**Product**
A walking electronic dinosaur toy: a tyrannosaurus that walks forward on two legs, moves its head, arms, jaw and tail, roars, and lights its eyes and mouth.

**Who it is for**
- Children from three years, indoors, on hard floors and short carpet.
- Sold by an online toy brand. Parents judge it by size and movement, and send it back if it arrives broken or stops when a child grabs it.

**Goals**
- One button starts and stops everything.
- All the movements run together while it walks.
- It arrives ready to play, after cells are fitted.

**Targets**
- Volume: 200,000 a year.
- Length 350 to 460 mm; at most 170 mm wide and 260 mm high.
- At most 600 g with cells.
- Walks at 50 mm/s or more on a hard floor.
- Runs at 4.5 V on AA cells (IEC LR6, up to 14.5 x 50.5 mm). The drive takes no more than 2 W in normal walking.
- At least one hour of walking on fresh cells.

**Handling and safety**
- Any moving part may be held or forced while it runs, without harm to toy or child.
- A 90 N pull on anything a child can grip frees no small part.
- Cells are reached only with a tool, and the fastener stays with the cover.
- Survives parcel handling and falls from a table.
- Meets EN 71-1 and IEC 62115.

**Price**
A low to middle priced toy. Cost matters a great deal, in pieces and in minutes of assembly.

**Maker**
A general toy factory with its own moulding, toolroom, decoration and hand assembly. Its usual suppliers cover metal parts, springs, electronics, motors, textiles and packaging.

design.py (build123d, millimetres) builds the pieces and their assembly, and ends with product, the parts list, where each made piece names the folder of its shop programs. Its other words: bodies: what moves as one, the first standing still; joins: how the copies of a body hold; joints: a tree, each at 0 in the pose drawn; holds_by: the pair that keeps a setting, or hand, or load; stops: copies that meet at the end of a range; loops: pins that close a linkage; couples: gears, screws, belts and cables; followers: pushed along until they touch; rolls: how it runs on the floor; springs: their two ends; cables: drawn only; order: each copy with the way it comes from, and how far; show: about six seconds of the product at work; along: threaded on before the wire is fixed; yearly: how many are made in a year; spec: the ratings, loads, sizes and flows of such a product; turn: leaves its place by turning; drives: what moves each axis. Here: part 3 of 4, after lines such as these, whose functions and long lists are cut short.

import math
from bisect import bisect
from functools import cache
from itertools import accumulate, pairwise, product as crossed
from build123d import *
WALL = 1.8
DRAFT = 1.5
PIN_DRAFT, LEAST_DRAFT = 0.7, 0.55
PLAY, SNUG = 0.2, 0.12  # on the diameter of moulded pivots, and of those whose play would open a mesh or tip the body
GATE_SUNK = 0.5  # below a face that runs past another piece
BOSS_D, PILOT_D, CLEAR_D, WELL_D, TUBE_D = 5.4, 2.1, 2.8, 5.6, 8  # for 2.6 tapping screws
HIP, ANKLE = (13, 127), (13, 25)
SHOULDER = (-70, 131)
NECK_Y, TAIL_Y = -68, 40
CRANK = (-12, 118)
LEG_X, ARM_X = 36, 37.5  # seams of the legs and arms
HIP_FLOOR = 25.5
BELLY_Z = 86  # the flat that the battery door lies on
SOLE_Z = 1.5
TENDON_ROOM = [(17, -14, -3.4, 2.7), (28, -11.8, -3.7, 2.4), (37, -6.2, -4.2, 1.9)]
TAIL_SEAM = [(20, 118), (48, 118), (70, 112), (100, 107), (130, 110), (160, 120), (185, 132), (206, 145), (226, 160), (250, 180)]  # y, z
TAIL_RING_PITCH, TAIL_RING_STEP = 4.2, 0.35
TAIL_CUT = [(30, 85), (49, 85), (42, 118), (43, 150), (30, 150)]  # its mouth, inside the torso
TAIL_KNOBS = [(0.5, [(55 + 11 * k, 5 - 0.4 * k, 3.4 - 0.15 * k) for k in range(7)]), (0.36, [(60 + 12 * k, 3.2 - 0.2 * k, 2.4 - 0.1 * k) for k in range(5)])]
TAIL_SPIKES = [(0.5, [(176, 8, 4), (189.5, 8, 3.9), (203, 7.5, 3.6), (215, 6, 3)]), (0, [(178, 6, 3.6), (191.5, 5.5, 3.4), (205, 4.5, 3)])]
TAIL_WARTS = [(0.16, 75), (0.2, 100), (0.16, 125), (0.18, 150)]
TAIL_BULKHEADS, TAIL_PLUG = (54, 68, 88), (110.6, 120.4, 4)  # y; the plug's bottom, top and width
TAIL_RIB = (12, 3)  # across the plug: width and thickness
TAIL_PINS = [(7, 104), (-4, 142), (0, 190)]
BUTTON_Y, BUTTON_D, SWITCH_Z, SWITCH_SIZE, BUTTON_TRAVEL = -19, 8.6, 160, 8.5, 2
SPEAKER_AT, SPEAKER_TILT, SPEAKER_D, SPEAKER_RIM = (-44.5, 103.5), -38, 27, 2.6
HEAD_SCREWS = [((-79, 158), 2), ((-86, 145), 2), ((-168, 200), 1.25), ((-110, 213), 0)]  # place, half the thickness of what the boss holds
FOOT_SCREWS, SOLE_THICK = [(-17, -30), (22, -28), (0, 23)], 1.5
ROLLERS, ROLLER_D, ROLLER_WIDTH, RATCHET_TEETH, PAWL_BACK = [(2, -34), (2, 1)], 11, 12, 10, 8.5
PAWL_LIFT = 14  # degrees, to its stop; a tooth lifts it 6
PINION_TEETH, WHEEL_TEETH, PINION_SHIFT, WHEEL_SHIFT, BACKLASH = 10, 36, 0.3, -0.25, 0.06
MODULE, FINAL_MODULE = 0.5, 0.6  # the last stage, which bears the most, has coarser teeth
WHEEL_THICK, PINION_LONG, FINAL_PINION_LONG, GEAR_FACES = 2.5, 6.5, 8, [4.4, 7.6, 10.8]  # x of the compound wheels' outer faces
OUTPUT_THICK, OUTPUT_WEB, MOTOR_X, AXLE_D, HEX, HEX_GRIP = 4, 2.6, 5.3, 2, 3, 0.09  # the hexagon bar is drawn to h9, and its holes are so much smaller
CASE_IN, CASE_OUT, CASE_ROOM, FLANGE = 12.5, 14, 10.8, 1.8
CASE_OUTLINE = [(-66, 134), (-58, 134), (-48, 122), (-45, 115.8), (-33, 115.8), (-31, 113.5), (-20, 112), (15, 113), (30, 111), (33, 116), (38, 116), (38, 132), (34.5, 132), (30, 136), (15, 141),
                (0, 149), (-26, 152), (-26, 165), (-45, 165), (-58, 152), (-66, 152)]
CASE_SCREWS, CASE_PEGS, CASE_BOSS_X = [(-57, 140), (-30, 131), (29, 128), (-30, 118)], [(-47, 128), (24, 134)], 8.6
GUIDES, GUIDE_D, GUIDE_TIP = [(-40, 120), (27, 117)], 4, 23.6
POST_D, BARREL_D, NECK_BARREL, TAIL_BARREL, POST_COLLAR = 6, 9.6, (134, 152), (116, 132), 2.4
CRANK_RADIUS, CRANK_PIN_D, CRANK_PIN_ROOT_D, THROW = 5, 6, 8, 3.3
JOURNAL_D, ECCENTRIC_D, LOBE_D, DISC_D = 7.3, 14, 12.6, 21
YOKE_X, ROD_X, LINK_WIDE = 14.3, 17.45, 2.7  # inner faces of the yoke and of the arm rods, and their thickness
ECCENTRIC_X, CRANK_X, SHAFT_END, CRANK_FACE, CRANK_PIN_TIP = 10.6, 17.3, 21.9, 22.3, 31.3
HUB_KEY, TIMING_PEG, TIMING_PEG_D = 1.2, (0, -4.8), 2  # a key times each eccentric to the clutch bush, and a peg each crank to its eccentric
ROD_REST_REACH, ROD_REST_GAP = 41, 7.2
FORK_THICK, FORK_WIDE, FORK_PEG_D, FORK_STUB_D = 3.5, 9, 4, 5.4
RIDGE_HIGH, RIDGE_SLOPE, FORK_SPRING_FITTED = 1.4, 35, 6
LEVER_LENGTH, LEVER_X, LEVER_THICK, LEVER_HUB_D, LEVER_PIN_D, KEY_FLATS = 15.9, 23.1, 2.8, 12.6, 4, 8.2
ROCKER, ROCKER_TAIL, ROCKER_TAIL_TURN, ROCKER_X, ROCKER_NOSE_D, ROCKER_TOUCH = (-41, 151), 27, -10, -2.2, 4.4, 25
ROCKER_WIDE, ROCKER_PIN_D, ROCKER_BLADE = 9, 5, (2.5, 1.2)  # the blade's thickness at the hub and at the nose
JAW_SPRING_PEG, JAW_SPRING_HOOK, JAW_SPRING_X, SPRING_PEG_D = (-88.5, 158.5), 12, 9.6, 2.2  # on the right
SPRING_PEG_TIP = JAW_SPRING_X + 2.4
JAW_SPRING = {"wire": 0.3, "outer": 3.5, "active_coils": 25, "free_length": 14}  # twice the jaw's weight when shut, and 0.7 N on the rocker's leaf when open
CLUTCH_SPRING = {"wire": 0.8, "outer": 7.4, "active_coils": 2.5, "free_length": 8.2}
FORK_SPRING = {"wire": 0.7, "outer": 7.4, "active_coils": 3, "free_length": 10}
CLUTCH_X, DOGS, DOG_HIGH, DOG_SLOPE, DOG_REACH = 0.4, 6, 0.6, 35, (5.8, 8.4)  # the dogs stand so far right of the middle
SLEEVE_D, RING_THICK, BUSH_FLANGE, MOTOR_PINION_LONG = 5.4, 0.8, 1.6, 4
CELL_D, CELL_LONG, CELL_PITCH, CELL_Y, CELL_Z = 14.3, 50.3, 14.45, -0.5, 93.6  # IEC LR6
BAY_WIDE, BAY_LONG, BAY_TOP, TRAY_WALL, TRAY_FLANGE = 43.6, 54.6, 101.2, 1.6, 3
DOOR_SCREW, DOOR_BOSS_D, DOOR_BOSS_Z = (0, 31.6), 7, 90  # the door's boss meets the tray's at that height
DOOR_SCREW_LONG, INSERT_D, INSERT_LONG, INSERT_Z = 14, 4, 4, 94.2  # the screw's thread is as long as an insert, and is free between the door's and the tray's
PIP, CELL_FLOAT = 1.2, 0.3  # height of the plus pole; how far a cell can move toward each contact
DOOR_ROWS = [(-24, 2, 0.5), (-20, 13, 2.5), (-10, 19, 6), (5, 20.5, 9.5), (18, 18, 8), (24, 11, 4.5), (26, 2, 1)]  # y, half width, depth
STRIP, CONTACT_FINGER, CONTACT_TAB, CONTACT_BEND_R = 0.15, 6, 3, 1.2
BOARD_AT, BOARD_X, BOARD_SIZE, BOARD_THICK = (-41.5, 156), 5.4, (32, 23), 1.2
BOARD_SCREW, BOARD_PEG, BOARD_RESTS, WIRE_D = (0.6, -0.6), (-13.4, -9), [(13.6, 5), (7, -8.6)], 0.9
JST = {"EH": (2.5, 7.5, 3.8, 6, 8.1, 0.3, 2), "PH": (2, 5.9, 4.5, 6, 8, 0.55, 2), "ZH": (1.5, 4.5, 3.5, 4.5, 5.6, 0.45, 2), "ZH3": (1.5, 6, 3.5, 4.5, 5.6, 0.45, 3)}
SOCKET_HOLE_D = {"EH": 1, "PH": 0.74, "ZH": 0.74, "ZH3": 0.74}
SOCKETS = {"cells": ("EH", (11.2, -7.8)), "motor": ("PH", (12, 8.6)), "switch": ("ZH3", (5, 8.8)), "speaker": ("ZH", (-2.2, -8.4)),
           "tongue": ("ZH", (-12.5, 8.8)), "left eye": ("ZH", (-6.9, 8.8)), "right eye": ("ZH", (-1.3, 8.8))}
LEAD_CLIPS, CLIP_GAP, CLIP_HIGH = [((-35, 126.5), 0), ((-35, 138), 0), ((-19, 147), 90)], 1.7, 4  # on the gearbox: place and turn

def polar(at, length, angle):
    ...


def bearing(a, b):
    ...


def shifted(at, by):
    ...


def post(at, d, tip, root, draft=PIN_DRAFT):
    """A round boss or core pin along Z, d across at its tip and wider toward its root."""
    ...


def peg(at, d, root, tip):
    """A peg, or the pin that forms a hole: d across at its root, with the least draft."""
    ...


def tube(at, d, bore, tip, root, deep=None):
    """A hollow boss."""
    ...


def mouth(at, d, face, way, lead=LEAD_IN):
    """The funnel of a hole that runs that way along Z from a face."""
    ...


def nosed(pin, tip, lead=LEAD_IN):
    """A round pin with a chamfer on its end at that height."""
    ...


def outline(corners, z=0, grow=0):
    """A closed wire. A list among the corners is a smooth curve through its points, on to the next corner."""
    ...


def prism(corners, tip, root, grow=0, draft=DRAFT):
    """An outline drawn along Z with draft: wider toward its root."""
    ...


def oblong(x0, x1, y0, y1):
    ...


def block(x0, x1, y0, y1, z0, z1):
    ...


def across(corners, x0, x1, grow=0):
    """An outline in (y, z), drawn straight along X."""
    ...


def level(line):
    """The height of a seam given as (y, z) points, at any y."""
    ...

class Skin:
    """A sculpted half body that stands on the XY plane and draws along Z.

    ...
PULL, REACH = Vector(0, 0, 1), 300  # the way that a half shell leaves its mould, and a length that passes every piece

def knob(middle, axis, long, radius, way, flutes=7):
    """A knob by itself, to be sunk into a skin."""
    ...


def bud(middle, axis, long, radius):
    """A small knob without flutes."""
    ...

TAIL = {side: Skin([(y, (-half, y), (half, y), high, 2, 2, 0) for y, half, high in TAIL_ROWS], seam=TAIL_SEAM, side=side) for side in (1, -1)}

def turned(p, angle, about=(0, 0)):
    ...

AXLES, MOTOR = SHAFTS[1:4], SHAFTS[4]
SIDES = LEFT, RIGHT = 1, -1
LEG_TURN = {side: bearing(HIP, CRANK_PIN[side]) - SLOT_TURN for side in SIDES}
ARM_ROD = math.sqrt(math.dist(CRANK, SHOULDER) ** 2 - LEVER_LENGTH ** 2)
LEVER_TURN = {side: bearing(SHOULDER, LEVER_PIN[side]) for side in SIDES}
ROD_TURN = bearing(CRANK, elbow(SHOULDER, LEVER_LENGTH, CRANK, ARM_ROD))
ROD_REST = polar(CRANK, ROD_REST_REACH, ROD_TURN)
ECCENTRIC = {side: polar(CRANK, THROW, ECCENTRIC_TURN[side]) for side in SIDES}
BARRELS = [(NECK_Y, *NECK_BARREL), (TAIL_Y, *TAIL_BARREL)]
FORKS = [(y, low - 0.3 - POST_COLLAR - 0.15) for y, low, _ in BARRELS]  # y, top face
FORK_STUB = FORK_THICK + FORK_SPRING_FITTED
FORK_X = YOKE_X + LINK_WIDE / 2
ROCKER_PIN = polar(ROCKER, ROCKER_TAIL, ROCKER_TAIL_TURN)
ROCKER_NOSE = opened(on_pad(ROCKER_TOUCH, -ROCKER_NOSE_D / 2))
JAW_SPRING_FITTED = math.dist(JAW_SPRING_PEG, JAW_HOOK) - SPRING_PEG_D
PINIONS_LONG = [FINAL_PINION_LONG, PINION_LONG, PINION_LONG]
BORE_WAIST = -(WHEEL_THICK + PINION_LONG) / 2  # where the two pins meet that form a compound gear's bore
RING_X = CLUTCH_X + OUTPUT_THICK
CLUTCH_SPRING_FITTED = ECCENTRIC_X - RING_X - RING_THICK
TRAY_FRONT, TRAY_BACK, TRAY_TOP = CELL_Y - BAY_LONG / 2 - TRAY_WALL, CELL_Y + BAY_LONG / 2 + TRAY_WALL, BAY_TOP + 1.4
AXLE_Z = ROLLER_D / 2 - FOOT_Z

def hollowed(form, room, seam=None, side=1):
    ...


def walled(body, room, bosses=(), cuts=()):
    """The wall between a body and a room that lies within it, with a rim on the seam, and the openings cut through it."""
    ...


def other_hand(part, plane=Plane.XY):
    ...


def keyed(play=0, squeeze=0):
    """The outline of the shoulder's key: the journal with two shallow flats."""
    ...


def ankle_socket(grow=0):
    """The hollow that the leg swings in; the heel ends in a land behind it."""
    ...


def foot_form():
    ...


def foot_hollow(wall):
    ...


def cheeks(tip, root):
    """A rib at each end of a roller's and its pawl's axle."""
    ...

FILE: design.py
@cache
def foot_room():
    near = ROLLER_WIDTH / 2 + 0.5
    with BuildPart() as room:
        add(foot_hollow(WALL))
        add(ankle_socket(WALL), mode=Mode.SUBTRACT)
        add(Solid.make_loft([outline(oblong(-half, half, front, back), z - SOLE_Z) for z, front, back, half in TENDON_ROOM], ruled=True))
        add([tube(at, BOSS_D, PILOT_D, 3.3, 30) for at in FOOT_SCREWS], mode=Mode.SUBTRACT)
        add([prism(oblong(x + way * near, x + way * (near + 1.3), y - 2, y + PAWL_BACK + 2), AXLE_Z + 1.1, 32, draft=0.5) for x, y in ROLLERS for way in SIDES], mode=Mode.SUBTRACT)
        back, up = turned(PAWL_CREST, -PAWL_LIFT)  # a web over each pawl stops it, so that it drops back whichever way up the toy has been
        add([prism(oblong(x - near - 0.6, x + near + 0.6, y + PAWL_BACK + back - 0.6, y + PAWL_BACK + back + 0.6), AXLE_Z + up, 32, draft=0.5) for x, y in ROLLERS], mode=Mode.SUBTRACT)
    return room.part


@cache
def make_left_foot():
    return walled(foot_form(), foot_room())


def make_right_foot():
    return other_hand(make_left_foot(), Plane.YZ)


@cache
def make_left_sole():
    """It closes the foot from below, and carries the rollers and pawls.."""
    half = ROLLER_WIDTH / 2 + 0.2
    with BuildPart() as sole:
        extrude(section(foot_hollow(WALL + 0.35), Plane.XY.offset(SOLE_THICK + 0.1), mode=Mode.PRIVATE).moved(Pos(0, 0, -0.1)), SOLE_THICK, dir=(0, 0, -1))
        add(cheeks(AXLE_Z + 1.05, 1) + [post(at, TUBE_D, 3.3, 1) for at in FOOT_SCREWS])
        add([block(x - half + 0.1, x + half - 0.1, y - 5.6, y + 5.6, -1, SOLE_THICK + 0.01) for x, y in ROLLERS], mode=Mode.SUBTRACT)
        add([block(x - half + 0.1, x + half - 0.1, y + 5, y + PAWL_BACK + 2.2, SOLE_THICK - 0.4, SOLE_THICK + 0.01) for x, y in ROLLERS], mode=Mode.SUBTRACT)  # room under the pawl
        add([block(x - 8.1, x + 8.1, y + back - 1.03, y + back + 1.03, AXLE_Z - 1.02, 9) for x, y in ROLLERS for back in (0, PAWL_BACK)], mode=Mode.SUBTRACT)
        add([post(at, WELL_D, 1.9, -1) + post(at, CLEAR_D, 1, 5, 0) for at in FOOT_SCREWS], mode=Mode.SUBTRACT)
    return sole.part


def make_right_sole():
    return other_hand(make_left_sole(), Plane.YZ)


HUB_D, RATCHET_TIP, RATCHET_ROOT, RATCHET_WIDE, PAWL_TOUCH = 7.5, 4.4, 3.7, 3, 52
PAWL_WIDE, PAWL_HUB_D, TYRE_WIDE, TYRE_EDGE = 2.8, 4, 8, 0.6
PAWL_CREST = polar((-PAWL_BACK, 0), RATCHET_ROOT + 1.5, PAWL_TOUCH + 3)


def axle_hole():
    return post((0, 0), AXLE_D + 0.1, RATCHET_WIDE + 0.1, -ROLLER_WIDTH, LEAST_DRAFT)


def make_roller():
    with BuildPart() as roller:
        with BuildSketch():
            Polygon(*(polar((0, 0), r, PAWL_TOUCH + 6 + 360 * k / RATCHET_TEETH + lead) for k in range(RATCHET_TEETH) for r, lead in ((RATCHET_ROOT, 0), (RATCHET_TIP, 0), (RATCHET_TIP, 4), (RATCHET_ROOT, 24))), align=None)
        extrude(amount=RATCHET_WIDE)
        add(peg((0, 0), HUB_D, 0, RATCHET_WIDE - ROLLER_WIDTH))
        add(axle_hole(), mode=Mode.SUBTRACT)
    return roller.part


def make_tyre():
    with BuildPart() as tyre:
        with BuildSketch():
            Circle(ROLLER_D / 2)
            Circle(HUB_D / 2 - 0.12, mode=Mode.SUBTRACT)
        extrude(amount=-TYRE_WIDE)
        fillet(tyre.edges().filter_by(GeomType.CIRCLE).sort_by(SortBy.RADIUS)[-2:], TYRE_EDGE)
    return tyre.part


def make_pawl():
    """Its own weight lays it in the ratchet, behind a tooth, whose push draws it further in.."""
    on_roller = lambda r, turn: polar((-PAWL_BACK, 0), r, turn)
    with BuildPart() as pawl:
        with BuildSketch():
            Polygon((-1, -1.2), (0.6, 1.8), PAWL_CREST, on_roller(RATCHET_ROOT + 0.02, PAWL_TOUCH + 3), on_roller(RATCHET_TIP + 0.25, PAWL_TOUCH - 28), align=None)
            Circle(PAWL_HUB_D / 2)
        extrude(amount=PAWL_WIDE)
        add(peg((0, 0), PAWL_HUB_D - 0.1, 0, RATCHET_WIDE - ROLLER_WIDTH))
        add(axle_hole(), mode=Mode.SUBTRACT)
    return pawl.part


# ---------------------------------------------------------------- tail
def tail_knobs(skin, rows, make):
    """Rows of knobs on both sides of the top half. Those on its rim lean with the seam, and the bottom half has them too."""
    knobs = []
    for share, row in rows:
        for (y, long, radius), t in crossed(row, {share, 1 - share}):
            if share:
                normal = skin.normal(y, t, skin.point)
                axis = (normal * 0.3 + PULL).normalized()
                knobs.append(make(skin.point(y, t) - axis * 0.9 * radius, axis, long + 0.9 * radius, 1.25 * radius, PULL))
            else:
                out, slope = Vector(2 * t - 1, 0, 0), skin.lift(y + 0.5) - skin.lift(y - 0.5)
                leaning = make(out * -1.5, out, long + 1.5, radius + 0.2, out).transform_geometry(Matrix([[1, 0, 0, 0], [0, 1, 0, 0], [0, slope, 1, 0]]))
                knobs.append(Pos(skin.point(y, t).X, y, skin.lift(y)) * leaning)
    return knobs


@cache
def tail_form(side):
    skin = TAIL[side]
    plain = lambda middle, axis, long, radius, _: bud(middle, axis, long, radius)
    top = [*tail_knobs(skin, TAIL_SPIKES[:1], knob), *tail_knobs(skin, TAIL_KNOBS, plain), *skin.pimples(TAIL_WARTS, 1.9)] if side > 0 else []
    with BuildPart() as form:
        add(skin.ringed(skin.first, skin.last, TAIL_RING_PITCH, TAIL_RING_STEP, blunt=(3.5, 1.2)))
        add(tail_knobs(skin, TAIL_SPIKES[1:], plain) + top)
        add(across(TAIL_CUT, -40, 40), mode=Mode.SUBTRACT)
    return form.part


@cache
def tail_room(side):
    seam, (low, high, wide), skin, fittings = level(TAIL_SEAM), TAIL_PLUG, TAIL[side], []
    for y in TAIL_BULKHEADS:
        window = prism(oblong(-wide / 2 - 0.1, wide / 2 + 0.1, y - 3, y + 3), high + 0.1 if side > 0 else low - 0.1, min(seam(y) - 4, low) if side > 0 else high, draft=0.5)
        if y != TAIL_BULKHEADS[-1]:
            window += prism(oblong(-TAIL_RIB[0] / 2 - 0.1, TAIL_RIB[0] / 2 + 0.1, y - 2, y + 2), (low + high + side * (TAIL_RIB[1] + 0.3)) / 2, seam(y) - 5 * side, draft=0.5)
        fittings.append(prism(oblong(-30, 32, y - 0.55, y + 0.55), seam(y) - 3 * side, seam(y) + 28 * side, draft=0.5) - window)
    for at in TAIL_PINS:
        tip, root = seam(at[1]) - 4 * side, seam(at[1]) + 28 * side
        fittings.append(tube(at, 4.3, 2.6, tip, root, 9) if side < 0 else post(at, 3.4, tip, root))
    with BuildPart() as room:
        add(skin.solid(5, 15, skin.first + 1, skin.last - 8, 1.6))
        add(fittings, mode=Mode.SUBTRACT)
    return room.part


def tail_pegs(side):
    """What passes the seam: the top's pegs, and a tongue of the bottom's last bulkhead, for the plug's lower prong.."""
    seam, y, (low, _, wide) = level(TAIL_SEAM), TAIL_BULKHEADS[-1], TAIL_PLUG
    if side > 0:
        return [post(at, 2.4, seam(at[1]) - 3.5, seam(at[1]) + 2, 0) for at in TAIL_PINS]
    return [prism(oblong(0.1 - wide / 2, wide / 2 - 0.1, y - 0.5, y + 0.5), low - 0.1, seam(y) - 2, draft=0.5)]


def tail_half(side):
    with BuildPart() as half:
        add([hollowed(tail_form(side), tail_room(side), TAIL_SEAM, side), *tail_pegs(side)])
    return half.part


def make_tail_top():
    return tail_half(1)


def make_tail_bottom():
    return tail_half(-1)


# ================================================================ gearbox and links
def gear_outline(teeth, module=MODULE):
    """Involute teeth at 20 degrees, the first on +X. A pinion's tips are cut back, and a wheel's teeth are thinned for the backlash."""
    shift, short, thin = (PINION_SHIFT, 0.1 * module, 0) if teeth == PINION_TEETH else (WHEEL_SHIFT, 0, BACKLASH)
    pitch = module * teeth / 2
    base, tip, root = pitch * math.cos(math.radians(20)), pitch + module * (1 + shift) - short, pitch - module * (1.25 - shift)
    involute = lambda r: math.tan(math.acos(base / r)) - math.acos(base / r)
    half = lambda r: math.degrees((math.pi / 2 + 2 * shift * math.tan(math.radians(20)) - thin / module) / teeth + involute(pitch) - involute(r))
    start = max(base, root)
    flank = [(r, half(r)) for r in (start, (start + tip) / 2, tip)]
    edges = []
    for k in range(teeth):
        at = lambda r, turn: polar((0, 0), r, 360 * k / teeth + turn)
        foot, next_foot = flank[0][1], 360 / teeth - flank[0][1]
        gap = [at(start, foot), *([at(root, foot), at(root, next_foot)] if root < start else []), at(start, next_foot)]
        edges += [Edge.make_three_point_arc(*(at(r, -a) for r, a in flank)), Edge.make_line(at(tip, -flank[2][1]), at(tip, flank[2][1])),
                  Edge.make_three_point_arc(*(at(r, a) for r, a in flank[::-1])), *(Edge.make_line(a, b) for a, b in pairwise(gap))]
    return Face(Wire(edges))


def shaft_hole(face, end, turn=0):
    """The hexagon hole that is pressed on the crankshaft, with a funnel at one face."""
    corners, way = [polar((0, 0), (HEX - HEX_GRIP) / math.sqrt(3), turn + 60 * k) for k in range(6)], math.copysign(1, end - face)
    return prism(corners, face - way, end, draft=0) + prism(corners, face + way * 0.6, face - way * 0.1, -0.05, 30)


def dogs(grow):
    """The clutch's teeth. Their sloping flanks push the output gear aside, against 16 to 20 N of spring, at about 0.2 N m."""
    teeth, top, (inner, outer) = [], 0.7 + grow, DOG_REACH
    for k in range(DOGS):
        plane = Plane(Vector(*polar((0, 0), inner - 3 * grow, 360 * k / DOGS)), x_dir=(*polar((0, 0), 1, 360 * k / DOGS + 90), 0), z_dir=(*polar((0, 0), 1, 360 * k / DOGS), 0))
        root = top + (DOG_HIGH + 0.1 + grow) / math.tan(math.radians(DOG_SLOPE))
        flank = [(-root, -0.1), (root, -0.1), (top, DOG_HIGH + grow), (-top, DOG_HIGH + grow)]
        teeth.append(Solid.extrude(plane * Face(outline(flank)), plane.z_dir * (outer - inner + 6 * grow)))
    return teeth


def make_motor_pinion():
    with BuildPart() as pinion:
        extrude(gear_outline(PINION_TEETH), MOTOR_PINION_LONG)
        add([post((0, 0), 1.95, -1, 5, 0), mouth((0, 0), 1.95, 0, 1, 0.3)], mode=Mode.SUBTRACT)  # pressed on the motor's 2 mm shaft
    return pinion.part


def compound(module, long):
    """A wheel, and a pinion of that module and length."""
    with BuildPart() as gear:
        extrude(gear_outline(WHEEL_TEETH), -WHEEL_THICK)
        extrude(gear_outline(PINION_TEETH, module), -WHEEL_THICK - long)
        add([post((0, 0), AXLE_D + 0.06, BORE_WAIST, end, LEAST_DRAFT) for end in (1, -12)], mode=Mode.SUBTRACT)
    return gear.part


def make_compound_gear():
    return compound(MODULE, PINION_LONG)


def make_final_gear():
    return compound(FINAL_MODULE, FINAL_PINION_LONG)


def make_output_gear():
    """It is loose on the clutch bush, and slides along the last pinion when the dogs let go."""
    with BuildPart() as gear:
        extrude(gear_outline(WHEEL_TEETH, FINAL_MODULE), OUTPUT_THICK)
        add([peg((0, 0), SLEEVE_D + 0.1, -0.1, 5), mouth((0, 0), SLEEVE_D + 0.1, 0, 1, 0.3), *dogs(0.05)], mode=Mode.SUBTRACT)
        ribs = [prism([turned(p, 120 * k) for p in oblong(0, 10, -1.2, 1.2)], 5.5, 2) for k in range(3)]
        add(post((0, 0), 17.2, OUTPUT_WEB, 5, DRAFT) - post((0, 0), 10.2, 6, 1, DRAFT) - ribs, mode=Mode.SUBTRACT)
    return gear.part


def make_clutch_bush():
    """Its flange carries the dogs and its sleeve the gear. Both eccentrics are pressed home on its ends, which sets the spring's length and the shaft's end float."""
    right, left, seat = ECCENTRIC_X - CLUTCH_X, -ECCENTRIC_X - CLUTCH_X, OUTPUT_THICK + 0.8
    with BuildPart() as bush:
        add([post((0, 0), 2 * DOG_REACH[1] + 0.8, 0, -BUSH_FLANGE, 0), peg((0, 0), 6.6, -BUSH_FLANGE, left)])
        add([peg((0, 0), SLEEVE_D, 0, right), *dogs(0)])
        add([shaft_hole(seat, -seat - 1), *(post((0, 0), 3.6, way * seat, end + way, LEAST_DRAFT) for way, end in ((1, right), (-1, left)))], mode=Mode.SUBTRACT)
        key = HUB_KEY / 2 + 0.1
        add([prism(oblong(-key, key, 0, way * 4), end - way * (HUB_KEY + 0.2), end + way) for way, end in ((1, right), (-1, left))], mode=Mode.SUBTRACT)
    return bush.part


def make_clutch_ring():
    """A cup between the spring and the output gear. Its rim meets the gearbox's wall before the gear can leave its pinion."""
    long = ECCENTRIC_X - RING_X - 1
    with BuildPart() as ring:
        add(post((0, 0), 10, long, 0))
        add([post((0, 0), CLUTCH_SPRING["outer"] + 0.4, RING_THICK, long + 1), post((0, 0), SLEEVE_D + PLAY, -1, 2, 0), mouth((0, 0), SLEEVE_D + PLAY, 0, 1, 0.3)], mode=Mode.SUBTRACT)
    return ring.part


def coil(spring, fitted):
    with BuildPart() as coils:
        with BuildSketch():
            Circle(spring["outer"] / 2)
            Circle(spring["outer"] / 2 - spring["wire"], mode=Mode.SUBTRACT)
        extrude(amount=fitted)
    return coils.part


def make_clutch_spring():
    return coil(CLUTCH_SPRING, CLUTCH_SPRING_FITTED)


def make_jaw_spring():
    return coil(JAW_SPRING, JAW_SPRING_FITTED)


def make_fork_spring():
    return coil(FORK_SPRING, FORK_SPRING_FITTED)


def make_crankshaft():
    with BuildPart() as shaft:
        with BuildSketch():
            RegularPolygon(HEX / 2, 6, major_radius=False)
        extrude(amount=SHAFT_END, both=True)
        chamfer(shaft.edges().filter_by(Plane.XY), 0.25)
    return shaft.part

def make_eccentric():
    """Its hub is the crankshaft's journal. It seats only with its key in the clutch bush's notch, and the crank only with this peg in the hollow of its pin."""
    face, back = YOKE_X - 0.1 - ECCENTRIC_X, CRANK_X - ECCENTRIC_X
    with BuildPart() as eccentric:
        add([nosed(post((THROW, 0), ECCENTRIC_D, face, back, 0), face, 0.3), post((0, 0), JOURNAL_D, 0, face + 1, 0)])
        add([block(1.9, 2.7, -HUB_KEY / 2, HUB_KEY / 2, -HUB_KEY, 0), nosed(post(TIMING_PEG, TIMING_PEG_D, back + 2, back, 0), back + 2, 0.15)])
        add([shaft_hole(0, back, 30), shaft_hole(back, back - 1, 30)], mode=Mode.SUBTRACT)
        add([post((6, way * 2.4), 3.2, face - 0.5, back + 1, 0) for way in SIDES], mode=Mode.SUBTRACT)
    return eccentric.part


def make_jaw_eccentric():
    return other_hand(make_eccentric(), Plane.XZ)


def make_crank():
    """A lobe for the arm rod, a disc that keeps the rod on, and the pin that swings the leg, on a stout root. The shaft ends on the floor of its hole."""
    lobe, disc, tip, pin = ROD_X + LINK_WIDE + 0.15 - CRANK_X, CRANK_FACE - CRANK_X, CRANK_PIN_TIP - CRANK_X, (CRANK_RADIUS, 0)
    root = HIP_FLOOR + 0.4 - CRANK_X
    with BuildPart() as crank:
        add([nosed(post((THROW, 0), LOBE_D, 0, lobe, 0), 0, 0.3), post((0, 0), DISC_D, lobe, disc, 0), post((0, 0), 6, disc + 1, disc)])
        add([nosed(peg(pin, CRANK_PIN_ROOT_D, disc, root), root, 0.9), nosed(peg(pin, CRANK_PIN_D, root, tip), tip, 1)])
        add([shaft_hole(0, SHAFT_END - CRANK_X), peg(pin, 2.8, -0.1, tip - 3)], mode=Mode.SUBTRACT)
        add(prism(oblong(-DISC_D, GATE_SUNK - DISC_D / 2, -5, 5), disc, 0, draft=LEAST_DRAFT), mode=Mode.SUBTRACT)  # a flat for the gate
    return crank.part


def rod(long, big, small, entry):
    """entry: the face, 0 or 1, from which the pin finds the small end."""
    with BuildPart() as link:
        with BuildSketch():
            Polygon((0, -3), (long, -2), (long, 2), (0, 3), align=None)
            Circle(big / 2 + 2)
            Circle(big / 2, mode=Mode.SUBTRACT)
            with Locations((long, 0)):
                Circle(small / 2 + 1.8)
                Circle(small / 2, mode=Mode.SUBTRACT)
        extrude(amount=LINK_WIDE)
        add(mouth((long, 0), small, entry * LINK_WIDE, 1 - 2 * entry), mode=Mode.SUBTRACT)
    return link.part


def make_arm_rod():
    return rod(ARM_ROD, LOBE_D + PLAY, LEVER_PIN_D + PLAY, 1)


def make_jaw_rod():
    return rod(math.dist(ECCENTRIC[RIGHT], ROCKER_PIN), ECCENTRIC_D + PLAY, ROCKER_PIN_D + PLAY, 0)


def make_shoulder_lever():
    """Its slit hub springs open over the key's flats at about 0.07 N m, so a forced arm clicks round. The pointed pin finds the rod as the torso closes."""
    pin, tip = (LEVER_LENGTH, 0), ROD_X - 2 - LEVER_X
    with BuildPart() as lever:
        with BuildSketch():
            Circle(LEVER_HUB_D / 2)
            Polygon((0, -2.6), (LEVER_LENGTH, -2.8), (LEVER_LENGTH, 2.8), (0, 2.6), align=None)
            with Locations(pin):
                Circle(3.2)
            add(keyed(0.05, 0.04), mode=Mode.SUBTRACT)
            Rectangle(LEVER_HUB_D, 1.2, align=(Align.MAX, Align.CENTER), mode=Mode.SUBTRACT)
        extrude(amount=LEVER_THICK)
        add([post(pin, 6, ROD_X + LINK_WIDE + 0.3 - LEVER_X, 0, 0), nosed(post(pin, LEVER_PIN_D, tip, 0, 0), tip, 1.5)])
        add([mouth((0, 0), KEY_FLATS, LEVER_THICK, -1, 0.6), peg(pin, 2.4, LEVER_THICK + 0.1, -1.2)], mode=Mode.SUBTRACT)
    return lever.part


def make_rocker():
    """The jaw rod pulls its tail down, and its nose lifts the jaw carrier's pad. The nose is on a leaf, which gives the whole stroke at 6 N and 32 MPa if the jaw is held shut."""
    nose, pin = ((p[0] - ROCKER[0], p[1] - ROCKER[1]) for p in (ROCKER_NOSE, ROCKER_PIN))
    long, turn, (root, tip), end = math.hypot(*nose), bearing((0, 0), nose), ROCKER_BLADE, -YOKE_X - LINK_WIDE - PLAY - ROCKER_X
    with BuildPart() as rocker:
        with BuildSketch():
            Polygon(*(turned(p, ROCKER_TAIL_TURN) for p in ((0, -4.4), (ROCKER_TAIL, -3.4), (ROCKER_TAIL, 3.4), (0, 4.4))), align=None)
            with Locations(pin):
                Circle(3.7)
        extrude(amount=-LINK_WIDE)
        half = [(3, root / 2 + 0.9), (7, root / 2), (long, tip / 2)]
        leaf = prism(half + [(x, -y) for x, y in half[::-1]], -ROCKER_WIDE, 0, -0.04, LEAST_DRAFT)
        taper = Solid.extrude(Plane.XZ.offset(5) * Face(outline([(0, 1), (long, 1), (long, -LINK_WIDE), (long - 25, -ROCKER_WIDE - 0.1), (0, -ROCKER_WIDE - 0.1)])), (0, 10, 0))
        add([(leaf & taper).rotate(Axis.Z, turn), peg((0, 0), 10, 0, -ROCKER_WIDE), post(nose, ROCKER_NOSE_D, 4.4, -LINK_WIDE - 0.4, 0)])
        add([post(pin, 6.6, 0.3 - YOKE_X - ROCKER_X, -LINK_WIDE, LEAST_DRAFT), nosed(post(pin, ROCKER_PIN_D, end, -LINK_WIDE, 0), end, 0.3)])
        add([peg((0, 0), BOSS_D + PLAY + 0.02, 0.1, -ROCKER_WIDE - 1), peg(pin, PILOT_D, end - 0.1, end + 11)], mode=Mode.SUBTRACT)
    return rocker.part


def upright(y, z0, z1, d):
    """A round that stands upright in the toy, on the seam of a piece that lies on its side."""
    return Solid.make_cylinder(d / 2, z1 - z0, Plane((y, z0, 0), x_dir=(0, 0, -1), z_dir=(0, 1, 0)))


def make_yoke():
    """The eccentric slides it to and fro on two guides. A peg at each end works the neck's and the tail's fork."""
    neck, tail = (top + 0.4 for _, top in FORKS)
    (front_y, front_z), (back_y, back_z) = GUIDES
    with BuildPart() as yoke:
        with BuildSketch():
            Polygon((NECK_Y - 2.5, neck), (NECK_Y + 6, neck), (front_y - 7, front_z - 3), (front_y, front_z + 3), (front_y - 7, front_z + 4), (NECK_Y + 8, neck + 5), (NECK_Y - 2.5, neck + 5), align=None)
            Polygon((front_y, front_z - 3), (back_y, back_z - 3), (back_y + 8, tail), (TAIL_Y + 2.5, tail), (TAIL_Y + 2.5, tail + 6), (back_y, back_z + 4), (front_y, front_z + 3), align=None)
            with Locations(*GUIDES):
                SlotCenterToCenter(2 * THROW + 0.4, GUIDE_D + 4)
                SlotCenterToCenter(2 * THROW + 0.4, GUIDE_D + PLAY, mode=Mode.SUBTRACT)
            with Locations(CRANK):
                SlotCenterToCenter(2 * THROW + 0.4, ECCENTRIC_D + 5, rotation=90)
                SlotCenterToCenter(2 * THROW + 0.4, ECCENTRIC_D + PLAY, rotation=90, mode=Mode.SUBTRACT)
        extrude(amount=LINK_WIDE / 2, both=True)
        add([upright(y, top - FORK_THICK - 1, top + 4.4, FORK_PEG_D) for y, top in FORKS])
    return yoke.part


def ridge(y, top):
    """The section of the ridge that turns a fork, whose top face is at that height."""
    half = lambda deep: 0.3 + deep / math.tan(math.radians(RIDGE_SLOPE))
    return [(y - half(RIDGE_HIGH + 0.4), top + 0.4), (y - half(0), top - RIDGE_HIGH), (y + half(0), top - RIDGE_HIGH), (y + half(RIDGE_HIGH + 0.4), top + 0.4)]


def make_fork():
    """A spring holds its groove on the carrier's ridge. At 0.05 to 0.07 N m it rides off the ridge, so a forced head or tail puts under 5 N on the yoke."""
    reach = FORK_X + 2.6
    with BuildPart() as fork:
        with BuildSketch():
            Circle(BARREL_D / 2)
            Rectangle(reach, FORK_WIDE, align=(Align.MIN, Align.CENTER))
            with Locations((reach, 0)):
                SlotCenterToCenter(2 * (reach - FORK_X + 0.3), FORK_PEG_D + PLAY, mode=Mode.SUBTRACT)
                Polygon((-0.7, 0), (-0.7, FORK_PEG_D / 2), (0.1, FORK_PEG_D / 2 + 0.8), (0.1, -FORK_PEG_D / 2 - 0.8), (-0.7, -FORK_PEG_D / 2), align=None, mode=Mode.SUBTRACT)
            Circle((FORK_STUB_D + PLAY) / 2, mode=Mode.SUBTRACT)
        extrude(amount=-FORK_THICK)
        add(across(ridge(0, 0), -BARREL_D, BARREL_D / 2 + 0.6, 0.01), mode=Mode.SUBTRACT)
    return fork.part


def fork_pilot(y, top):
    return Plane((y, top - FORK_STUB, 0), x_dir=(0, 0, -1), z_dir=(0, 1, 0)) * post((0, 0), PILOT_D - 0.15, 10.6, -60, LEAST_DRAFT)


def carrier(barrel, fork, plate, thick):
    """A post between two collars, a ridge and a stub for the fork under the lower one, and a plate that joins the collars round the barrel."""
    (y, top), low, high = fork, barrel[0] - 0.3, barrel[1] + 0.3
    with BuildPart() as part:
        add([upright(y, low - 1, high + 1, POST_D), upright(y, low - POST_COLLAR, low, BARREL_D), upright(y, high, high + 2.6, 9)])
        extrude(plate, thick / 2, both=True)
        add(Solid.extrude(Face(outline(ridge(y, top), -BARREL_D)), (0, 0, 2 * BARREL_D)) & upright(y, top - 2, top + 1, BARREL_D - 0.2))
        add(upright(y, top - FORK_STUB, top + 1, FORK_STUB_D))
        add([fork_pilot(y, top), *(prism(oblong(y - 1.3, y + 1.3, low + 0.8, high - 0.8), 0.9 * way, 6 * way) for way in SIDES)], mode=Mode.SUBTRACT)
    return part.part


def make_neck_carrier():
    (first, held), (second, _) = HEAD_SCREWS[:2]
    low, high, front = NECK_BARREL[0] - 0.3, NECK_BARREL[1] + 0.3, NECK_Y - BARREL_D / 2 - 0.4
    with BuildSketch() as plate:
        Polygon((NECK_Y, low - POST_COLLAR), (NECK_Y, low), (front, low), (front, high), (NECK_Y, high), (NECK_Y, high + 2.6), (first[0] + 3, first[1] + 4),
                shifted(JAW_SPRING_PEG, (-2, 2)), shifted(second, (-4, 2)), shifted(second, (2, -4.2)), (front - 3.6, low + 4), (front - 3.6, low - POST_COLLAR), align=None)
        with Locations(first, second):
            Circle(4.8)
            Circle(BOSS_D / 2 + 0.12, mode=Mode.SUBTRACT)
        with Locations(JAW_SPRING_PEG):
            Circle(3.2)
    with BuildPart() as neck:
        add(carrier(NECK_BARREL, FORKS[0], plate.sketch, 2 * held - 0.1))
        add([post(JAW_SPRING_PEG, 4, 2 - JAW_SPRING_X, 0), post(JAW_SPRING_PEG, SPRING_PEG_D - 0.05, -SPRING_PEG_TIP, 0, LEAST_DRAFT)])
    return neck.part


def make_tail_carrier():
    """Its plug is a cross through two of the tail's bulkheads, and two prongs snap behind the third: 12 N on, 25 N off."""
    bottom, top, wide = TAIL_PLUG
    low, high, back = TAIL_BARREL[0] - 0.3, TAIL_BARREL[1] + 0.3, TAIL_Y + BARREL_D / 2 + 0.4
    stop, crotch, catch, middle = TAIL_BULKHEADS[0] - 0.7, TAIL_BULKHEADS[1] + 2, TAIL_BULKHEADS[2] + 0.6, (bottom + top) / 2
    prong = lambda z, way: [(stop, z), (catch, z), (catch + 0.9, z + way * 1.1), (catch + 1.4, z + way * 1.1), (catch + 5, z - way * 0.8), (catch + 5, z - way * 2.2), (crotch + 1.5, z - way * 2.6)]
    with BuildSketch() as plate:
        Polygon((TAIL_Y, low), (TAIL_Y, low - POST_COLLAR), (back + 0.4, low - POST_COLLAR), (stop, bottom - 3), *prong(bottom, -1), (crotch, middle), *prong(top, 1)[::-1],
                (stop, top + 3), (back + 3, high + 2.6), (TAIL_Y, high + 2.6), (TAIL_Y, high), (back, high), (back, low), align=None)
    reach, half = TAIL_RIB[0] / 2, TAIL_RIB[1] / 2
    with BuildPart() as tail:
        add(carrier(TAIL_BARREL, FORKS[1], plate.sketch, wide))
        for way in SIDES:
            add(prism(oblong(back + 0.4, crotch - 0.3, middle - half, middle + half), way * reach, 0, -0.05, LEAST_DRAFT))
    return tail.part


def gear_bay(grow):
    """The outline round all the gears."""
    with BuildSketch() as bay:
        Polygon(*(polar(CRANK, 1.5, turn) for turn in (150, 210, 270)), *AXLES[:2], MOTOR, align=None)
        offset(amount=CASE_ROOM + grow)
    return bay.sketch


def motor_outline(grow):
    """A 130-size can: 20.1 across, 15.1 over the flats."""
    with BuildSketch() as can:
        Circle(10.05 + grow)
        Rectangle(30, 15.1 + 2 * grow, mode=Mode.INTERSECT)
    return can.sketch


def tapered(sketch, tip, root, draft=0.7):
    """sketch(grow) drawn along Z, wider toward its root."""
    grow = abs(root - tip) * math.tan(math.radians(draft))
    return Solid.make_loft([Pos(0, 0, z) * sketch(g).face().outer_wire() for z, g in ((tip, 0), (root, grow))], ruled=True)


MOTOR_BACK, ROCKER_END = 25 - MOTOR_X, ROCKER_WIDE + PLAY - ROCKER_X


def rod_rest():
    """A notched blade behind the arm rod. It keeps the rod on the lever's pin, and holds its eye ready for that pin as the torso closes."""
    placed = lambda half_long, half_wide: [shifted(ROD_REST, turned(p, ROD_TURN)) for p in oblong(-half_long, half_long, -half_wide, half_wide)]
    top = ROD_X + LINK_WIDE + 0.4
    return prism(placed(1, ROD_REST_GAP / 2 + 1.5), top, 1, draft=LEAST_DRAFT) - prism(placed(3, ROD_REST_GAP / 2), ROD_X - 0.2, top + 1, draft=3)


def lead_clips():
    """Pairs of blades that grip the leads, clear of yoke and rods."""
    return [prism([shifted(at, turned(p, turn)) for p in oblong(way * CLIP_GAP / 2, way * (CLIP_GAP / 2 + 1.2), -1.5, 1.5)], FLANGE + CLIP_HIGH, 1, draft=LEAST_DRAFT)
            for at, turn in LEAD_CLIPS for way in SIDES]


def crush_ribs():
    """Eight ribs that grip the motor's can along the whole of its cup. Only their narrow crests go without draft."""
    bite, mouth_z = 0.03, 0.35
    places = [(polar(MOTOR, 10.05 - bite, turn), turn) for turn in (25, 155, 205, 335)] + [(shifted(MOTOR, (y, way * (7.55 - bite))), 90 * way) for y in (-5.6, 5.6) for way in SIDES]
    section = lambda at, turn, z, back, crest: outline([shifted(at, turned(p, turn)) for p in ((back, -crest), (0.7, -crest - 0.5), (0.7, crest + 0.5), (back, crest))], z)
    return [Solid.make_loft([section(*place, mouth_z, 0.3, 0.05), section(*place, mouth_z + 1, 0, 0.05), section(*place, MOTOR_BACK + 0.5, 0, 0.3)], ruled=True) for place in places]


@cache
def case_form(side):
    with BuildPart() as form:
        add(prism(CASE_OUTLINE, FLANGE, -0.5, draft=0))
        add(tapered(lambda g: gear_bay(CASE_OUT - CASE_IN + g), CASE_OUT, -0.5))
        add([rod_rest(), *(upright(*barrel, BARREL_D) for barrel in BARRELS)])
        for at in GUIDES:
            add([post(at, 7.6, YOKE_X - 0.15, 1), nosed(peg(at, GUIDE_D, YOKE_X - 0.5, GUIDE_TIP), GUIDE_TIP, 1)])
        if side == LEFT:
            add([post(shifted(BOARD_AT, BOARD_SCREW), BOSS_D, BOARD_X, 1), *(post(shifted(BOARD_AT, at), 3, BOARD_X, 1) for at in (BOARD_PEG, *BOARD_RESTS)), *lead_clips()])
            add(nosed(post(shifted(BOARD_AT, BOARD_PEG), 1.9, BOARD_X + BOARD_THICK + 0.6, 3, 0), BOARD_X + BOARD_THICK + 0.6, 0.4))
            add([peg(shifted(BOARD_AT, BOARD_SCREW), PILOT_D, BOARD_X + 0.1, -1), post(MOTOR, 3, 11, 16, 0), *(post(at, CLEAR_D, -1, 5, 0) for at in CASE_SCREWS)], mode=Mode.SUBTRACT)
        else:
            add(tapered(lambda g: Pos(*MOTOR) * motor_outline(1.45 + g), MOTOR_BACK + 1.5, 13))
            add([post(at, BOSS_D, CASE_BOSS_X, 1) for at in CASE_SCREWS])
            add([post(ROCKER, 9, -ROCKER_X - 0.15, 1), nosed(peg(ROCKER, BOSS_D, -ROCKER_X - 0.2, ROCKER_END), ROCKER_END, 0.3)])
            add([peg(ROCKER, PILOT_D, ROCKER_END + 0.1, -1), post(MOTOR, 10.2, 18, 25, 0), *(post(at, 2.5, -1, 5, 0) for at in CASE_PEGS)], mode=Mode.SUBTRACT)
            add(prism(oblong(MOTOR[0] - 4.8, MOTOR[0] + 4.8, MOTOR[1] + 6.6, MOTOR[1] + 10.2), 11, 25), mode=Mode.SUBTRACT)  # for the motor's terminals
        add([post(CRANK, JOURNAL_D + 0.1, 10, 16, 0), mouth(CRANK, JOURNAL_D + 0.1, CASE_OUT, -1, 0.3)], mode=Mode.SUBTRACT)
    return form.part


def axle_bosses(side):
    """Sockets for the gear axles, which reach in to their gears."""
    tips = [face + 0.2 if side == LEFT else WHEEL_THICK + long + 0.2 - face for face, long in zip(GEAR_FACES, PINIONS_LONG)]
    return [post(at, 3.9 if side == LEFT else 4.6, tip, CASE_IN + 0.5, LEAST_DRAFT) - post(at, AXLE_D + 0.02, CASE_IN + 0.6, tip - 1, LEAST_DRAFT) for at, tip in zip(AXLES, tips)]


@cache
def case_room(side):
    with BuildPart() as room:
        add(tapered(gear_bay, CASE_IN, -3))
        add(post(CRANK, JOURNAL_D + 3.4, ECCENTRIC_X + 0.2, CASE_IN + 0.5), mode=Mode.SUBTRACT)
        if side == LEFT:
            add(tube(MOTOR, 10, 7.2, MOTOR_X + 0.1, CASE_IN + 0.5) - prism(oblong(MOTOR[0] - 8, MOTOR[0] + 8, MOTOR[1] - 8, MOTOR[1] - 0.4), CASE_IN + 1, 3, draft=0.5), mode=Mode.SUBTRACT)
            add(prism(oblong(MOTOR[0] - 0.6, MOTOR[0] + 0.6, MOTOR[1] + 7.63, MOTOR[1] + CASE_ROOM + 0.6), MOTOR_X - 2.5, CASE_IN + 0.5, draft=0.5), mode=Mode.SUBTRACT)  # backs the motor's nose against the push of the teeth
        else:
            add([peg(at, PILOT_D, -0.8, CASE_BOSS_X - 1) for at in CASE_SCREWS])
            add(tapered(lambda g: Pos(*MOTOR) * motor_outline(1.3 + g), 0.3, CASE_IN + 0.5), mode=Mode.SUBTRACT)
            y, z = AXLES[2]
            add(prism(oblong(y - 2.45, y + 2.45, z + 1.4, z + 3.4), 0.5, CASE_IN + 0.4, draft=LEAST_DRAFT), mode=Mode.SUBTRACT)  # ties the nearest socket to the motor's cup
            add(tapered(lambda g: Pos(*MOTOR) * motor_outline(0.05 + g), MOTOR_BACK + 0.1, -1, 0.5) - crush_ribs())
            add(prism(oblong(MOTOR[0] - 4.6, MOTOR[0] + 4.6, MOTOR[1] + 6.8, MOTOR[1] + 9.9), CASE_IN - 0.1, -1, draft=0.5))
        add([post(at, 4.8, YOKE_X - 2, -1) for at in GUIDES] + [upright(y, low - 1, high + 1, POST_D + PLAY) for y, low, high in BARRELS])
        add(axle_bosses(side), mode=Mode.SUBTRACT)
        add([post(at, AXLE_D + 0.03, CASE_IN + 0.65, CASE_IN - 1, 0) for at in AXLES])
    return room.part


def case_pegs(side):
    """What stands past the seam: two locating pegs, and the longest axle socket."""
    if side == LEFT:
        return [nosed(post(at, 2.4, -1.6, 0.5, 0), -1.6, 0.4) for at in CASE_PEGS]
    return [axle_bosses(side)[2] & block(-50, 50, 100, 160, -5, 0.2)]


def case_half(side):
    with BuildPart() as half:
        add(hollowed(case_form(side), case_room(side)))
        add(case_pegs(side))
    return half.part


def make_gearbox_left():
    return case_half(LEFT)


def make_gearbox_right():
    return other_hand(case_half(RIGHT))


# ================================================================ electrics
CELL_X = [-CELL_PITCH, 0, CELL_PITCH]
CONTACT_WALL = BAY_LONG / 2 - 0.05  # from the cells' middle to the contacts' backs


def cell_stops():
    """Ribs beside the contacts. A cell's end, or its shoulder round the plus pole, meets them before a finger is bent too far."""
    ribs, aside = [], CONTACT_FINGER / 2 + CONTACT_SHOULDER + 0.9
    for way in SIDES:
        for cell, hand in ((-1, -1), (-1, 1), (0, -1), (1, 1)):
            plus = (cell == 0) == (way > 0)
            x, face, wall = way * (cell * CELL_PITCH + hand * aside), CELL_LONG / 2 + CELL_FLOAT - plus * PIP, BAY_LONG / 2 + 0.5
            side = [(wall, BAY_TOP + 0.5), (face - 0.05, BAY_TOP + 0.5), (face + 0.07, BELLY_Z + 3.5), (wall, BELLY_Z + 0.5)]
            ribs.append(across([(CELL_Y + way * y, z) for y, z in side], x - 1, x + 1) & prism(oblong(x - 0.6, x + 0.6, -40, 40), BELLY_Z, BAY_TOP + 1, draft=LEAST_DRAFT))
    return ribs


def make_battery_tray():
    """Three AA cells side by side (IEC LR6)."""
    bay = oblong(-BAY_WIDE / 2, BAY_WIDE / 2, CELL_Y - BAY_LONG / 2, CELL_Y + BAY_LONG / 2)
    half = BAY_WIDE / 2 + TRAY_WALL
    with BuildPart() as tray:
        add(prism(bay, BELLY_Z, BAY_TOP, TRAY_WALL - 0.2, 0.7))
        add(block(-half, half, TRAY_FRONT - TRAY_FLANGE, TRAY_BACK + TRAY_FLANGE, BAY_TOP, TRAY_TOP))
        add([post(DOOR_SCREW, DOOR_BOSS_D, DOOR_BOSS_Z, BAY_TOP, LEAST_DRAFT), post(DOOR_SCREW, DOOR_BOSS_D + 0.4, BAY_TOP, TRAY_TOP, 0),
             prism(oblong(-2.6, 2.6, TRAY_BACK - 0.8, DOOR_SCREW[1]), DOOR_BOSS_Z, BAY_TOP, draft=PIN_DRAFT)])
        add([prism(bay, BAY_TOP, BELLY_Z - 1, draft=0.7), post(DOOR_SCREW, INSERT_D + 0.2, INSERT_Z, DOOR_BOSS_Z - 0.1),
             post(DOOR_SCREW, INSERT_D - 0.04, INSERT_Z - 1, INSERT_Z + INSERT_LONG, 0), peg(DOOR_SCREW, 3.5, INSERT_Z, BAY_TOP)], mode=Mode.SUBTRACT)  # for an M3 insert
        add(cell_stops())
        add([prism(oblong(x - 0.5, x + 0.5, CELL_Y - 18, CELL_Y + 18), BAY_TOP - 4, BAY_TOP, draft=6) for x in (-CELL_PITCH / 2, CELL_PITCH / 2)])
        for way in SIDES:
            ends = sorted(CELL_Y + way * (CONTACT_WALL - t) for t in (0, STRIP + 0.05))
            add([block(x - CONTACT_TAB / 2 + 0.03, x + CONTACT_TAB / 2 - 0.03, *ends, BAY_TOP - 1, TRAY_TOP + 1) for x in CELL_X], mode=Mode.SUBTRACT)
    return tray.part


DOOR = Skin([(y, (-half, y), (half, y), deep, 2.2, 2.2, 0) for y, half, deep in DOOR_ROWS], wrinkles=[(-18, 22, 5.5, 0.3, 0)])
DOOR_THICK = 1.5


def door_form():
    """The door lies on its back: its dome points up."""
    half = BAY_WIDE / 2 + TRAY_WALL + 0.8
    front, (_, screw) = TRAY_FRONT - 0.3, DOOR_SCREW
    with BuildPart() as form:
        with BuildSketch(Plane.XY.offset(-0.5)) as plate:
            Polygon((-half, front), (half, front), (half, TRAY_BACK - 1), (7, screw + 5), (-7, screw + 5), (-half, TRAY_BACK - 1), align=None)
            fillet(plate.vertices(), 3)
            with Locations((0, front)):
                Rectangle(11, 4.6)
        extrude(amount=DOOR_THICK + 0.5)
        add(DOOR.solid(1.3, 17).moved(Pos(0, 0, DOOR_THICK)))
        add(post(DOOR_SCREW, 3.2, -1, 5, 0), mode=Mode.SUBTRACT)
    return form.part


def door_room():
    with BuildPart() as room:
        add(Skin([(y, (2 - half, y), (half - 2, y), deep + 0.5, 2.2, 2.2, 0) for y, half, deep in DOOR_ROWS[1:-1]]).solid(3, 13).moved(Pos(0, 0, -0.8)))
        add([prism(oblong(-30, 30, y - 0.55, y + 0.55), -2, 14) for y in (-6, 12)], mode=Mode.SUBTRACT)  # ribs under the cells
    return room.part


def door_boss():
    """It takes the M3 insert that keeps the waisted screw in the door."""
    return post(DOOR_SCREW, DOOR_BOSS_D - 0.8, BELLY_Z - DOOR_BOSS_Z, 0.5, LEAST_DRAFT) - [post(DOOR_SCREW, INSERT_D - 0.04, 0, -5, 0), post(DOOR_SCREW, 3.2, -1, 1, 0)]


def make_battery_door():
    with BuildPart() as door:
        add(hollowed(door_form(), door_room()))
        add(door_boss())
    return door.part


CONTACT_ROOT, CONTACT_OUT, CONTACT_BACK, CONTACT_LEAD, CONTACT_TAB_LONG = 1.8, 16, 46, 2.6, 4.4  # flat root; degrees out and back; lengths of the lead-in and the tab
CONTACT_BEND, CONTACT_SHOULDER, CONTACT_FREE = 2.1, 1, 8  # where the finger leaves the wall; degrees that a cell presses it back
CONTACT_BARB = [(0, 0), (-0.5, 0), (-0.7, 0.15), (-1.5, 0), (-CONTACT_TAB_LONG, 0)]  # a tab's edge: along it, and out from it


def contact_runs():
    """The finger's sloping length, such that its crown bears on the cell."""
    out, r = math.radians(CONTACT_OUT), CONTACT_BEND_R
    crown = CONTACT_WALL - CELL_LONG / 2 + 0.03
    return (crown - STRIP - r * (1 - math.cos(out)) - (r + STRIP) * (1 - math.cos(out))) / math.sin(out)


def contact_tab(y):
    """Corners of a tab, whose barbs bite into the tray's roof."""
    return [(x, y + way * (CONTACT_TAB / 2 + out)) for way in SIDES for x, out in CONTACT_BARB[::way]]


def contact(fingers):
    """A strip against the tray's end wall. It hangs along +X from its shoulder, by tabs pressed through the roof; the fingers bow toward +Z."""
    r, start = CONTACT_BEND_R, (CONTACT_BEND, STRIP / 2)
    with BuildPart() as strip:
        for y in fingers:
            with BuildSketch(Plane.XZ.offset(-y - CONTACT_FINGER / 2)):
                with BuildLine():
                    Line((0, STRIP / 2), start)
                    out = JernArc(start, (1, 0), r + STRIP / 2, CONTACT_OUT)
                    slope = PolarLine(out @ 1, contact_runs(), CONTACT_OUT)
                    crown = JernArc(slope @ 1, slope % 1, r + STRIP / 2, -CONTACT_BACK)
                    PolarLine(crown @ 1, CONTACT_LEAD, CONTACT_OUT - CONTACT_BACK)
                    offset(amount=STRIP / 2, kind=Kind.ARC)
                make_face()
            extrude(amount=CONTACT_FINGER)
        add(block(-1, 0, -50, 50, -1, 1), mode=Mode.SUBTRACT)
        with BuildSketch():
            with Locations((0, (fingers[0] + fingers[-1]) / 2)):
                Rectangle(CONTACT_ROOT, fingers[-1] - fingers[0] + CONTACT_FINGER + 2 * CONTACT_SHOULDER, align=(Align.MIN, Align.CENTER))
            for y in fingers:
                Polygon(*contact_tab(y), align=None)
        extrude(amount=STRIP)
    return strip.part


def make_end_contact():
    return contact([0])


def make_bridge_contact():
    return contact([-CELL_PITCH / 2, CELL_PITCH / 2])


def pin_row(series):
    pitch, *_, count = JST[series]
    return [((k - (count - 1) / 2) * pitch, 0) for k in range(count)]


def socket_pin(name, number):
    series, at = SOCKETS[name]
    return shifted(at, pin_row(series)[number - 1])


def make_sound_board():
    with BuildPart() as board:
        with BuildSketch():
            RectangleRounded(*BOARD_SIZE, 1)
            with Locations(BOARD_SCREW):
                Circle(CLEAR_D / 2, mode=Mode.SUBTRACT)
            with Locations(BOARD_PEG):
                Circle(1, mode=Mode.SUBTRACT)
            for series, at in SOCKETS.values():
                with Locations(*(shifted(at, by) for by in pin_row(series))):
                    Circle(SOCKET_HOLE_D[series] / 2, mode=Mode.SUBTRACT)
        extrude(amount=BOARD_THICK)
    return board.part


PLUNGER, PLUNGER_HIGH, BUTTON_Z = (2.5, 3), 7, SWITCH_Z + 12.4


def make_button():
    """A red spike on the spine, pressed on the switch's plunger."""
    r = BUTTON_D / 2
    with BuildPart() as button:
        with BuildSketch(Plane.XZ):
            with BuildLine():
                Polyline((0.6, 14.6), (0, 14.6), (0, 0), (r, 0), (r - 0.1, 6.5))
                RadiusArc((r - 0.1, 6.5), (2, 13.7), -15)
                RadiusArc((2, 13.7), (0.6, 14.6), -1.9)
            make_face()
        revolve(axis=Axis.Z)
        add(block(-r - 1.2, r + 1.2, -1.4, 1.4, 0, 1.4))  # two lugs under the skin, so that a child cannot pull it out
        socket = SWITCH_Z + SWITCH_SIZE + PLUNGER_HIGH - BUTTON_Z
        add([block(0.02 - PLUNGER[0] / 2, PLUNGER[0] / 2 - 0.02, 0.02 - PLUNGER[1] / 2, PLUNGER[1] / 2 - 0.02, -1, socket), post((0, 0), 1.9, 12, 1)], mode=Mode.SUBTRACT)
    return button.part

# ================================================================ bought parts
def turned_part(profile):
    with BuildPart() as part:
        with BuildSketch(Plane.XZ):
            Polygon(*profile, align=None)
        revolve(axis=Axis.Z)
    return part.part


def screw(d, long, washer=0):
    """A pan-head tapping screw with a cross recess; some have a washer formed under the head."""
    r, head, high = d / 2, 0.95 * d, 0.83 * d
    brim = [(washer / 2, 0), (washer / 2, 0.7), (head, 0.7)] if washer else [(head, 0)]
    with BuildPart() as part:
        add(turned_part([(0, -long), (0.2 * r, -long), (r, 0.8 * d - long), (r, 0), *brim, (head, 0.58 * high), (0.67 * head, high), (0, high)]))
        with BuildSketch(Plane.XY.offset(high)):
            with PolarLocations(0, 2, angular_range=180):
                Rectangle(d, 0.22 * d)
        extrude(amount=-0.45 * high, mode=Mode.SUBTRACT)
    return part.part


def make_door_screw():
    """M3 with a pan head and a waisted shank (DIN 7964): once screwed through the door's insert, it hangs in the door."""
    tip, waist = -DOOR_SCREW_LONG, INSERT_LONG - DOOR_SCREW_LONG
    with BuildPart() as part:
        add(turned_part([(0, tip), (1.2, tip), (1.5, tip + 0.3), (1.5, waist), (1.05, waist + 0.3), (1.05, 0), (2.8, 0), (2.8, 1.4), (1.9, 2.4), (0, 2.4)]))
        with BuildSketch(Plane.XY.offset(2.4)):
            with PolarLocations(0, 2, angular_range=180):
                Rectangle(3, 0.7)
        extrude(amount=-1.1, mode=Mode.SUBTRACT)
    return part.part


def make_door_insert():
    return turned_part([(1.5, 0), (INSERT_D / 2, 0), (INSERT_D / 2, -INSERT_LONG), (1.5, -INSERT_LONG)])


def plug_body(series, grow=0):
    """A plug's housing, with the rib that lets it in one way only."""
    _, long, deep, _, mated, off, _ = JST[series]
    x, y = long / 2 - 0.5 + grow, deep / 2 - 0.5 + grow
    return block(-x, x, -off - y, y - off, 1.2, mated) + block(-0.5 - grow, 0.5 + grow, 0, deep / 2 - off + 2 * grow, 2 - grow, mated)


def socket_pins(series):
    return [post(at, 0.5, -3, 3.6, 0) for at in pin_row(series)]


def make_socket(series):
    _, long, deep, high, _, off, _ = JST[series]
    with BuildPart() as socket:
        add(block(-long / 2, long / 2, -off - deep / 2, deep / 2 - off, 0, high))
        add(plug_body(series, 0.02), mode=Mode.SUBTRACT)
        add(socket_pins(series))
    return socket.part


def make_plug(series):
    with BuildPart() as plug:
        add(plug_body(series))
        add(socket_pins(series), mode=Mode.SUBTRACT)
    return plug.part


def dowel(d, long):
    return turned_part([(0, 0), (0.4 * d, 0), (d / 2, 0.1 * d), (d / 2, long - 0.1 * d), (0.4 * d, long), (0, long)])


def make_cell():
    r, shoulder = CELL_D / 2, CELL_LONG - PIP
    return turned_part([(0, 0), (r - 0.4, 0), (r, 0.5), (r, shoulder - 0.5), (r - 0.4, shoulder), (2.55, shoulder), (2.55, CELL_LONG), (0, CELL_LONG)])


def make_led():
    with BuildPart() as led:
        add([post((0, 0), 3.8, 0, 1, 0), post((0, 0), 3, 1, 3.66, 0), Solid.make_sphere(1.5, Plane.XY.offset(3.66), 0, 90)])
        add([block(x - 0.25, x + 0.25, -0.25, 0.25, -4, 0) for x in (-1.25, 1.25)])
    return led.part


def make_motor():
    """A 130-size motor: can 25 long, bosses 6.15 and 10, terminals on the end cap."""
    with BuildPart() as can:
        extrude(motor_outline(0), -25)
        add([post((0, 0), 6.15, 1.7, 0, 0), post((0, 0), 10, -27.3, -25, 0), block(-4.25, 4.25, 7, 8.95, -25, -21)])
        add([block(x - 0.9, x + 0.9, 8.9, 9.6, -24, -22) for x in (-2.8, 2.8)])
        add(post((0, 0), 2.06, -26, 2, 0), mode=Mode.SUBTRACT)
    return can.part


def make_motor_shaft():
    return turned_part([(0, -25.9), (1, -25.9), (1, 9.8), (0.8, 10), (0, 10)])


def make_speaker():
    r = SPEAKER_D / 2
    with BuildPart() as speaker:
        add(turned_part([(0, 0.4), (4, 1.6), (r - 1.5, 0.4), (r - 1.5, 0), (r, 0), (r, SPEAKER_RIM), (7, SPEAKER_RIM), (7, 5.2), (6.4, 5.8), (0, 5.8)]))
        add([block(x - 1, x + 1, -11, -8.5, SPEAKER_RIM, SPEAKER_RIM + 0.6) for x in (3, 5.8)])
    return speaker.part


def make_switch():
    half = SWITCH_SIZE / 2
    with BuildPart() as body:
        add([block(-half, half, -half, half, 0, SWITCH_SIZE), *(block(-0.2, 0.2, y - 0.4, y + 0.4, -3, 0) for y in (-2.5, 2.5))])
        add(block(-PLUNGER[0] / 2 - 0.05, PLUNGER[0] / 2 + 0.05, -PLUNGER[1] / 2 - 0.05, PLUNGER[1] / 2 + 0.05, 4 - BUTTON_TRAVEL, 9), mode=Mode.SUBTRACT)
    return body.part


def make_plunger():
    with BuildPart() as plunger:
        add(block(-PLUNGER[0] / 2, PLUNGER[0] / 2, -PLUNGER[1] / 2, PLUNGER[1] / 2, 4, SWITCH_SIZE + PLUNGER_HIGH))
    return plunger.part


# ================================================================ the toy
SIDE = Plane.YZ.location


def lying(at, x=0, turn=0, side=LEFT):
    """A piece that is drawn on its side: at (y, z), so far out on that side, with its Z outward."""
    return SIDE * Pos(*at, side * x) * Rot(0, 0, turn) * Rot(90 - 90 * side, 0, 0)


def inward(at, deep, side):
    """A screw that goes in from the inner face of a limb."""
    return Pos(*at, -side * deep) * Rot(90 + 90 * side, 0, 0)


def hung(x, way):
    """A contact at the tray's front (way -1) or back wall."""
    return Plane((x, CELL_Y + way * CONTACT_WALL, BAY_TOP), x_dir=(0, 0, -1), z_dir=(0, -way, 0)).location


ON_LEG = {side: lying(HIP, side * LEG_X, LEG_TURN[side]) * Pos(-HIP[0], -HIP[1], 0) for side in SIDES}
ON_ARM = {side: lying(SHOULDER, side * ARM_X, LEVER_TURN[side] - LEVER_TURN[LEFT]) for side in SIDES}
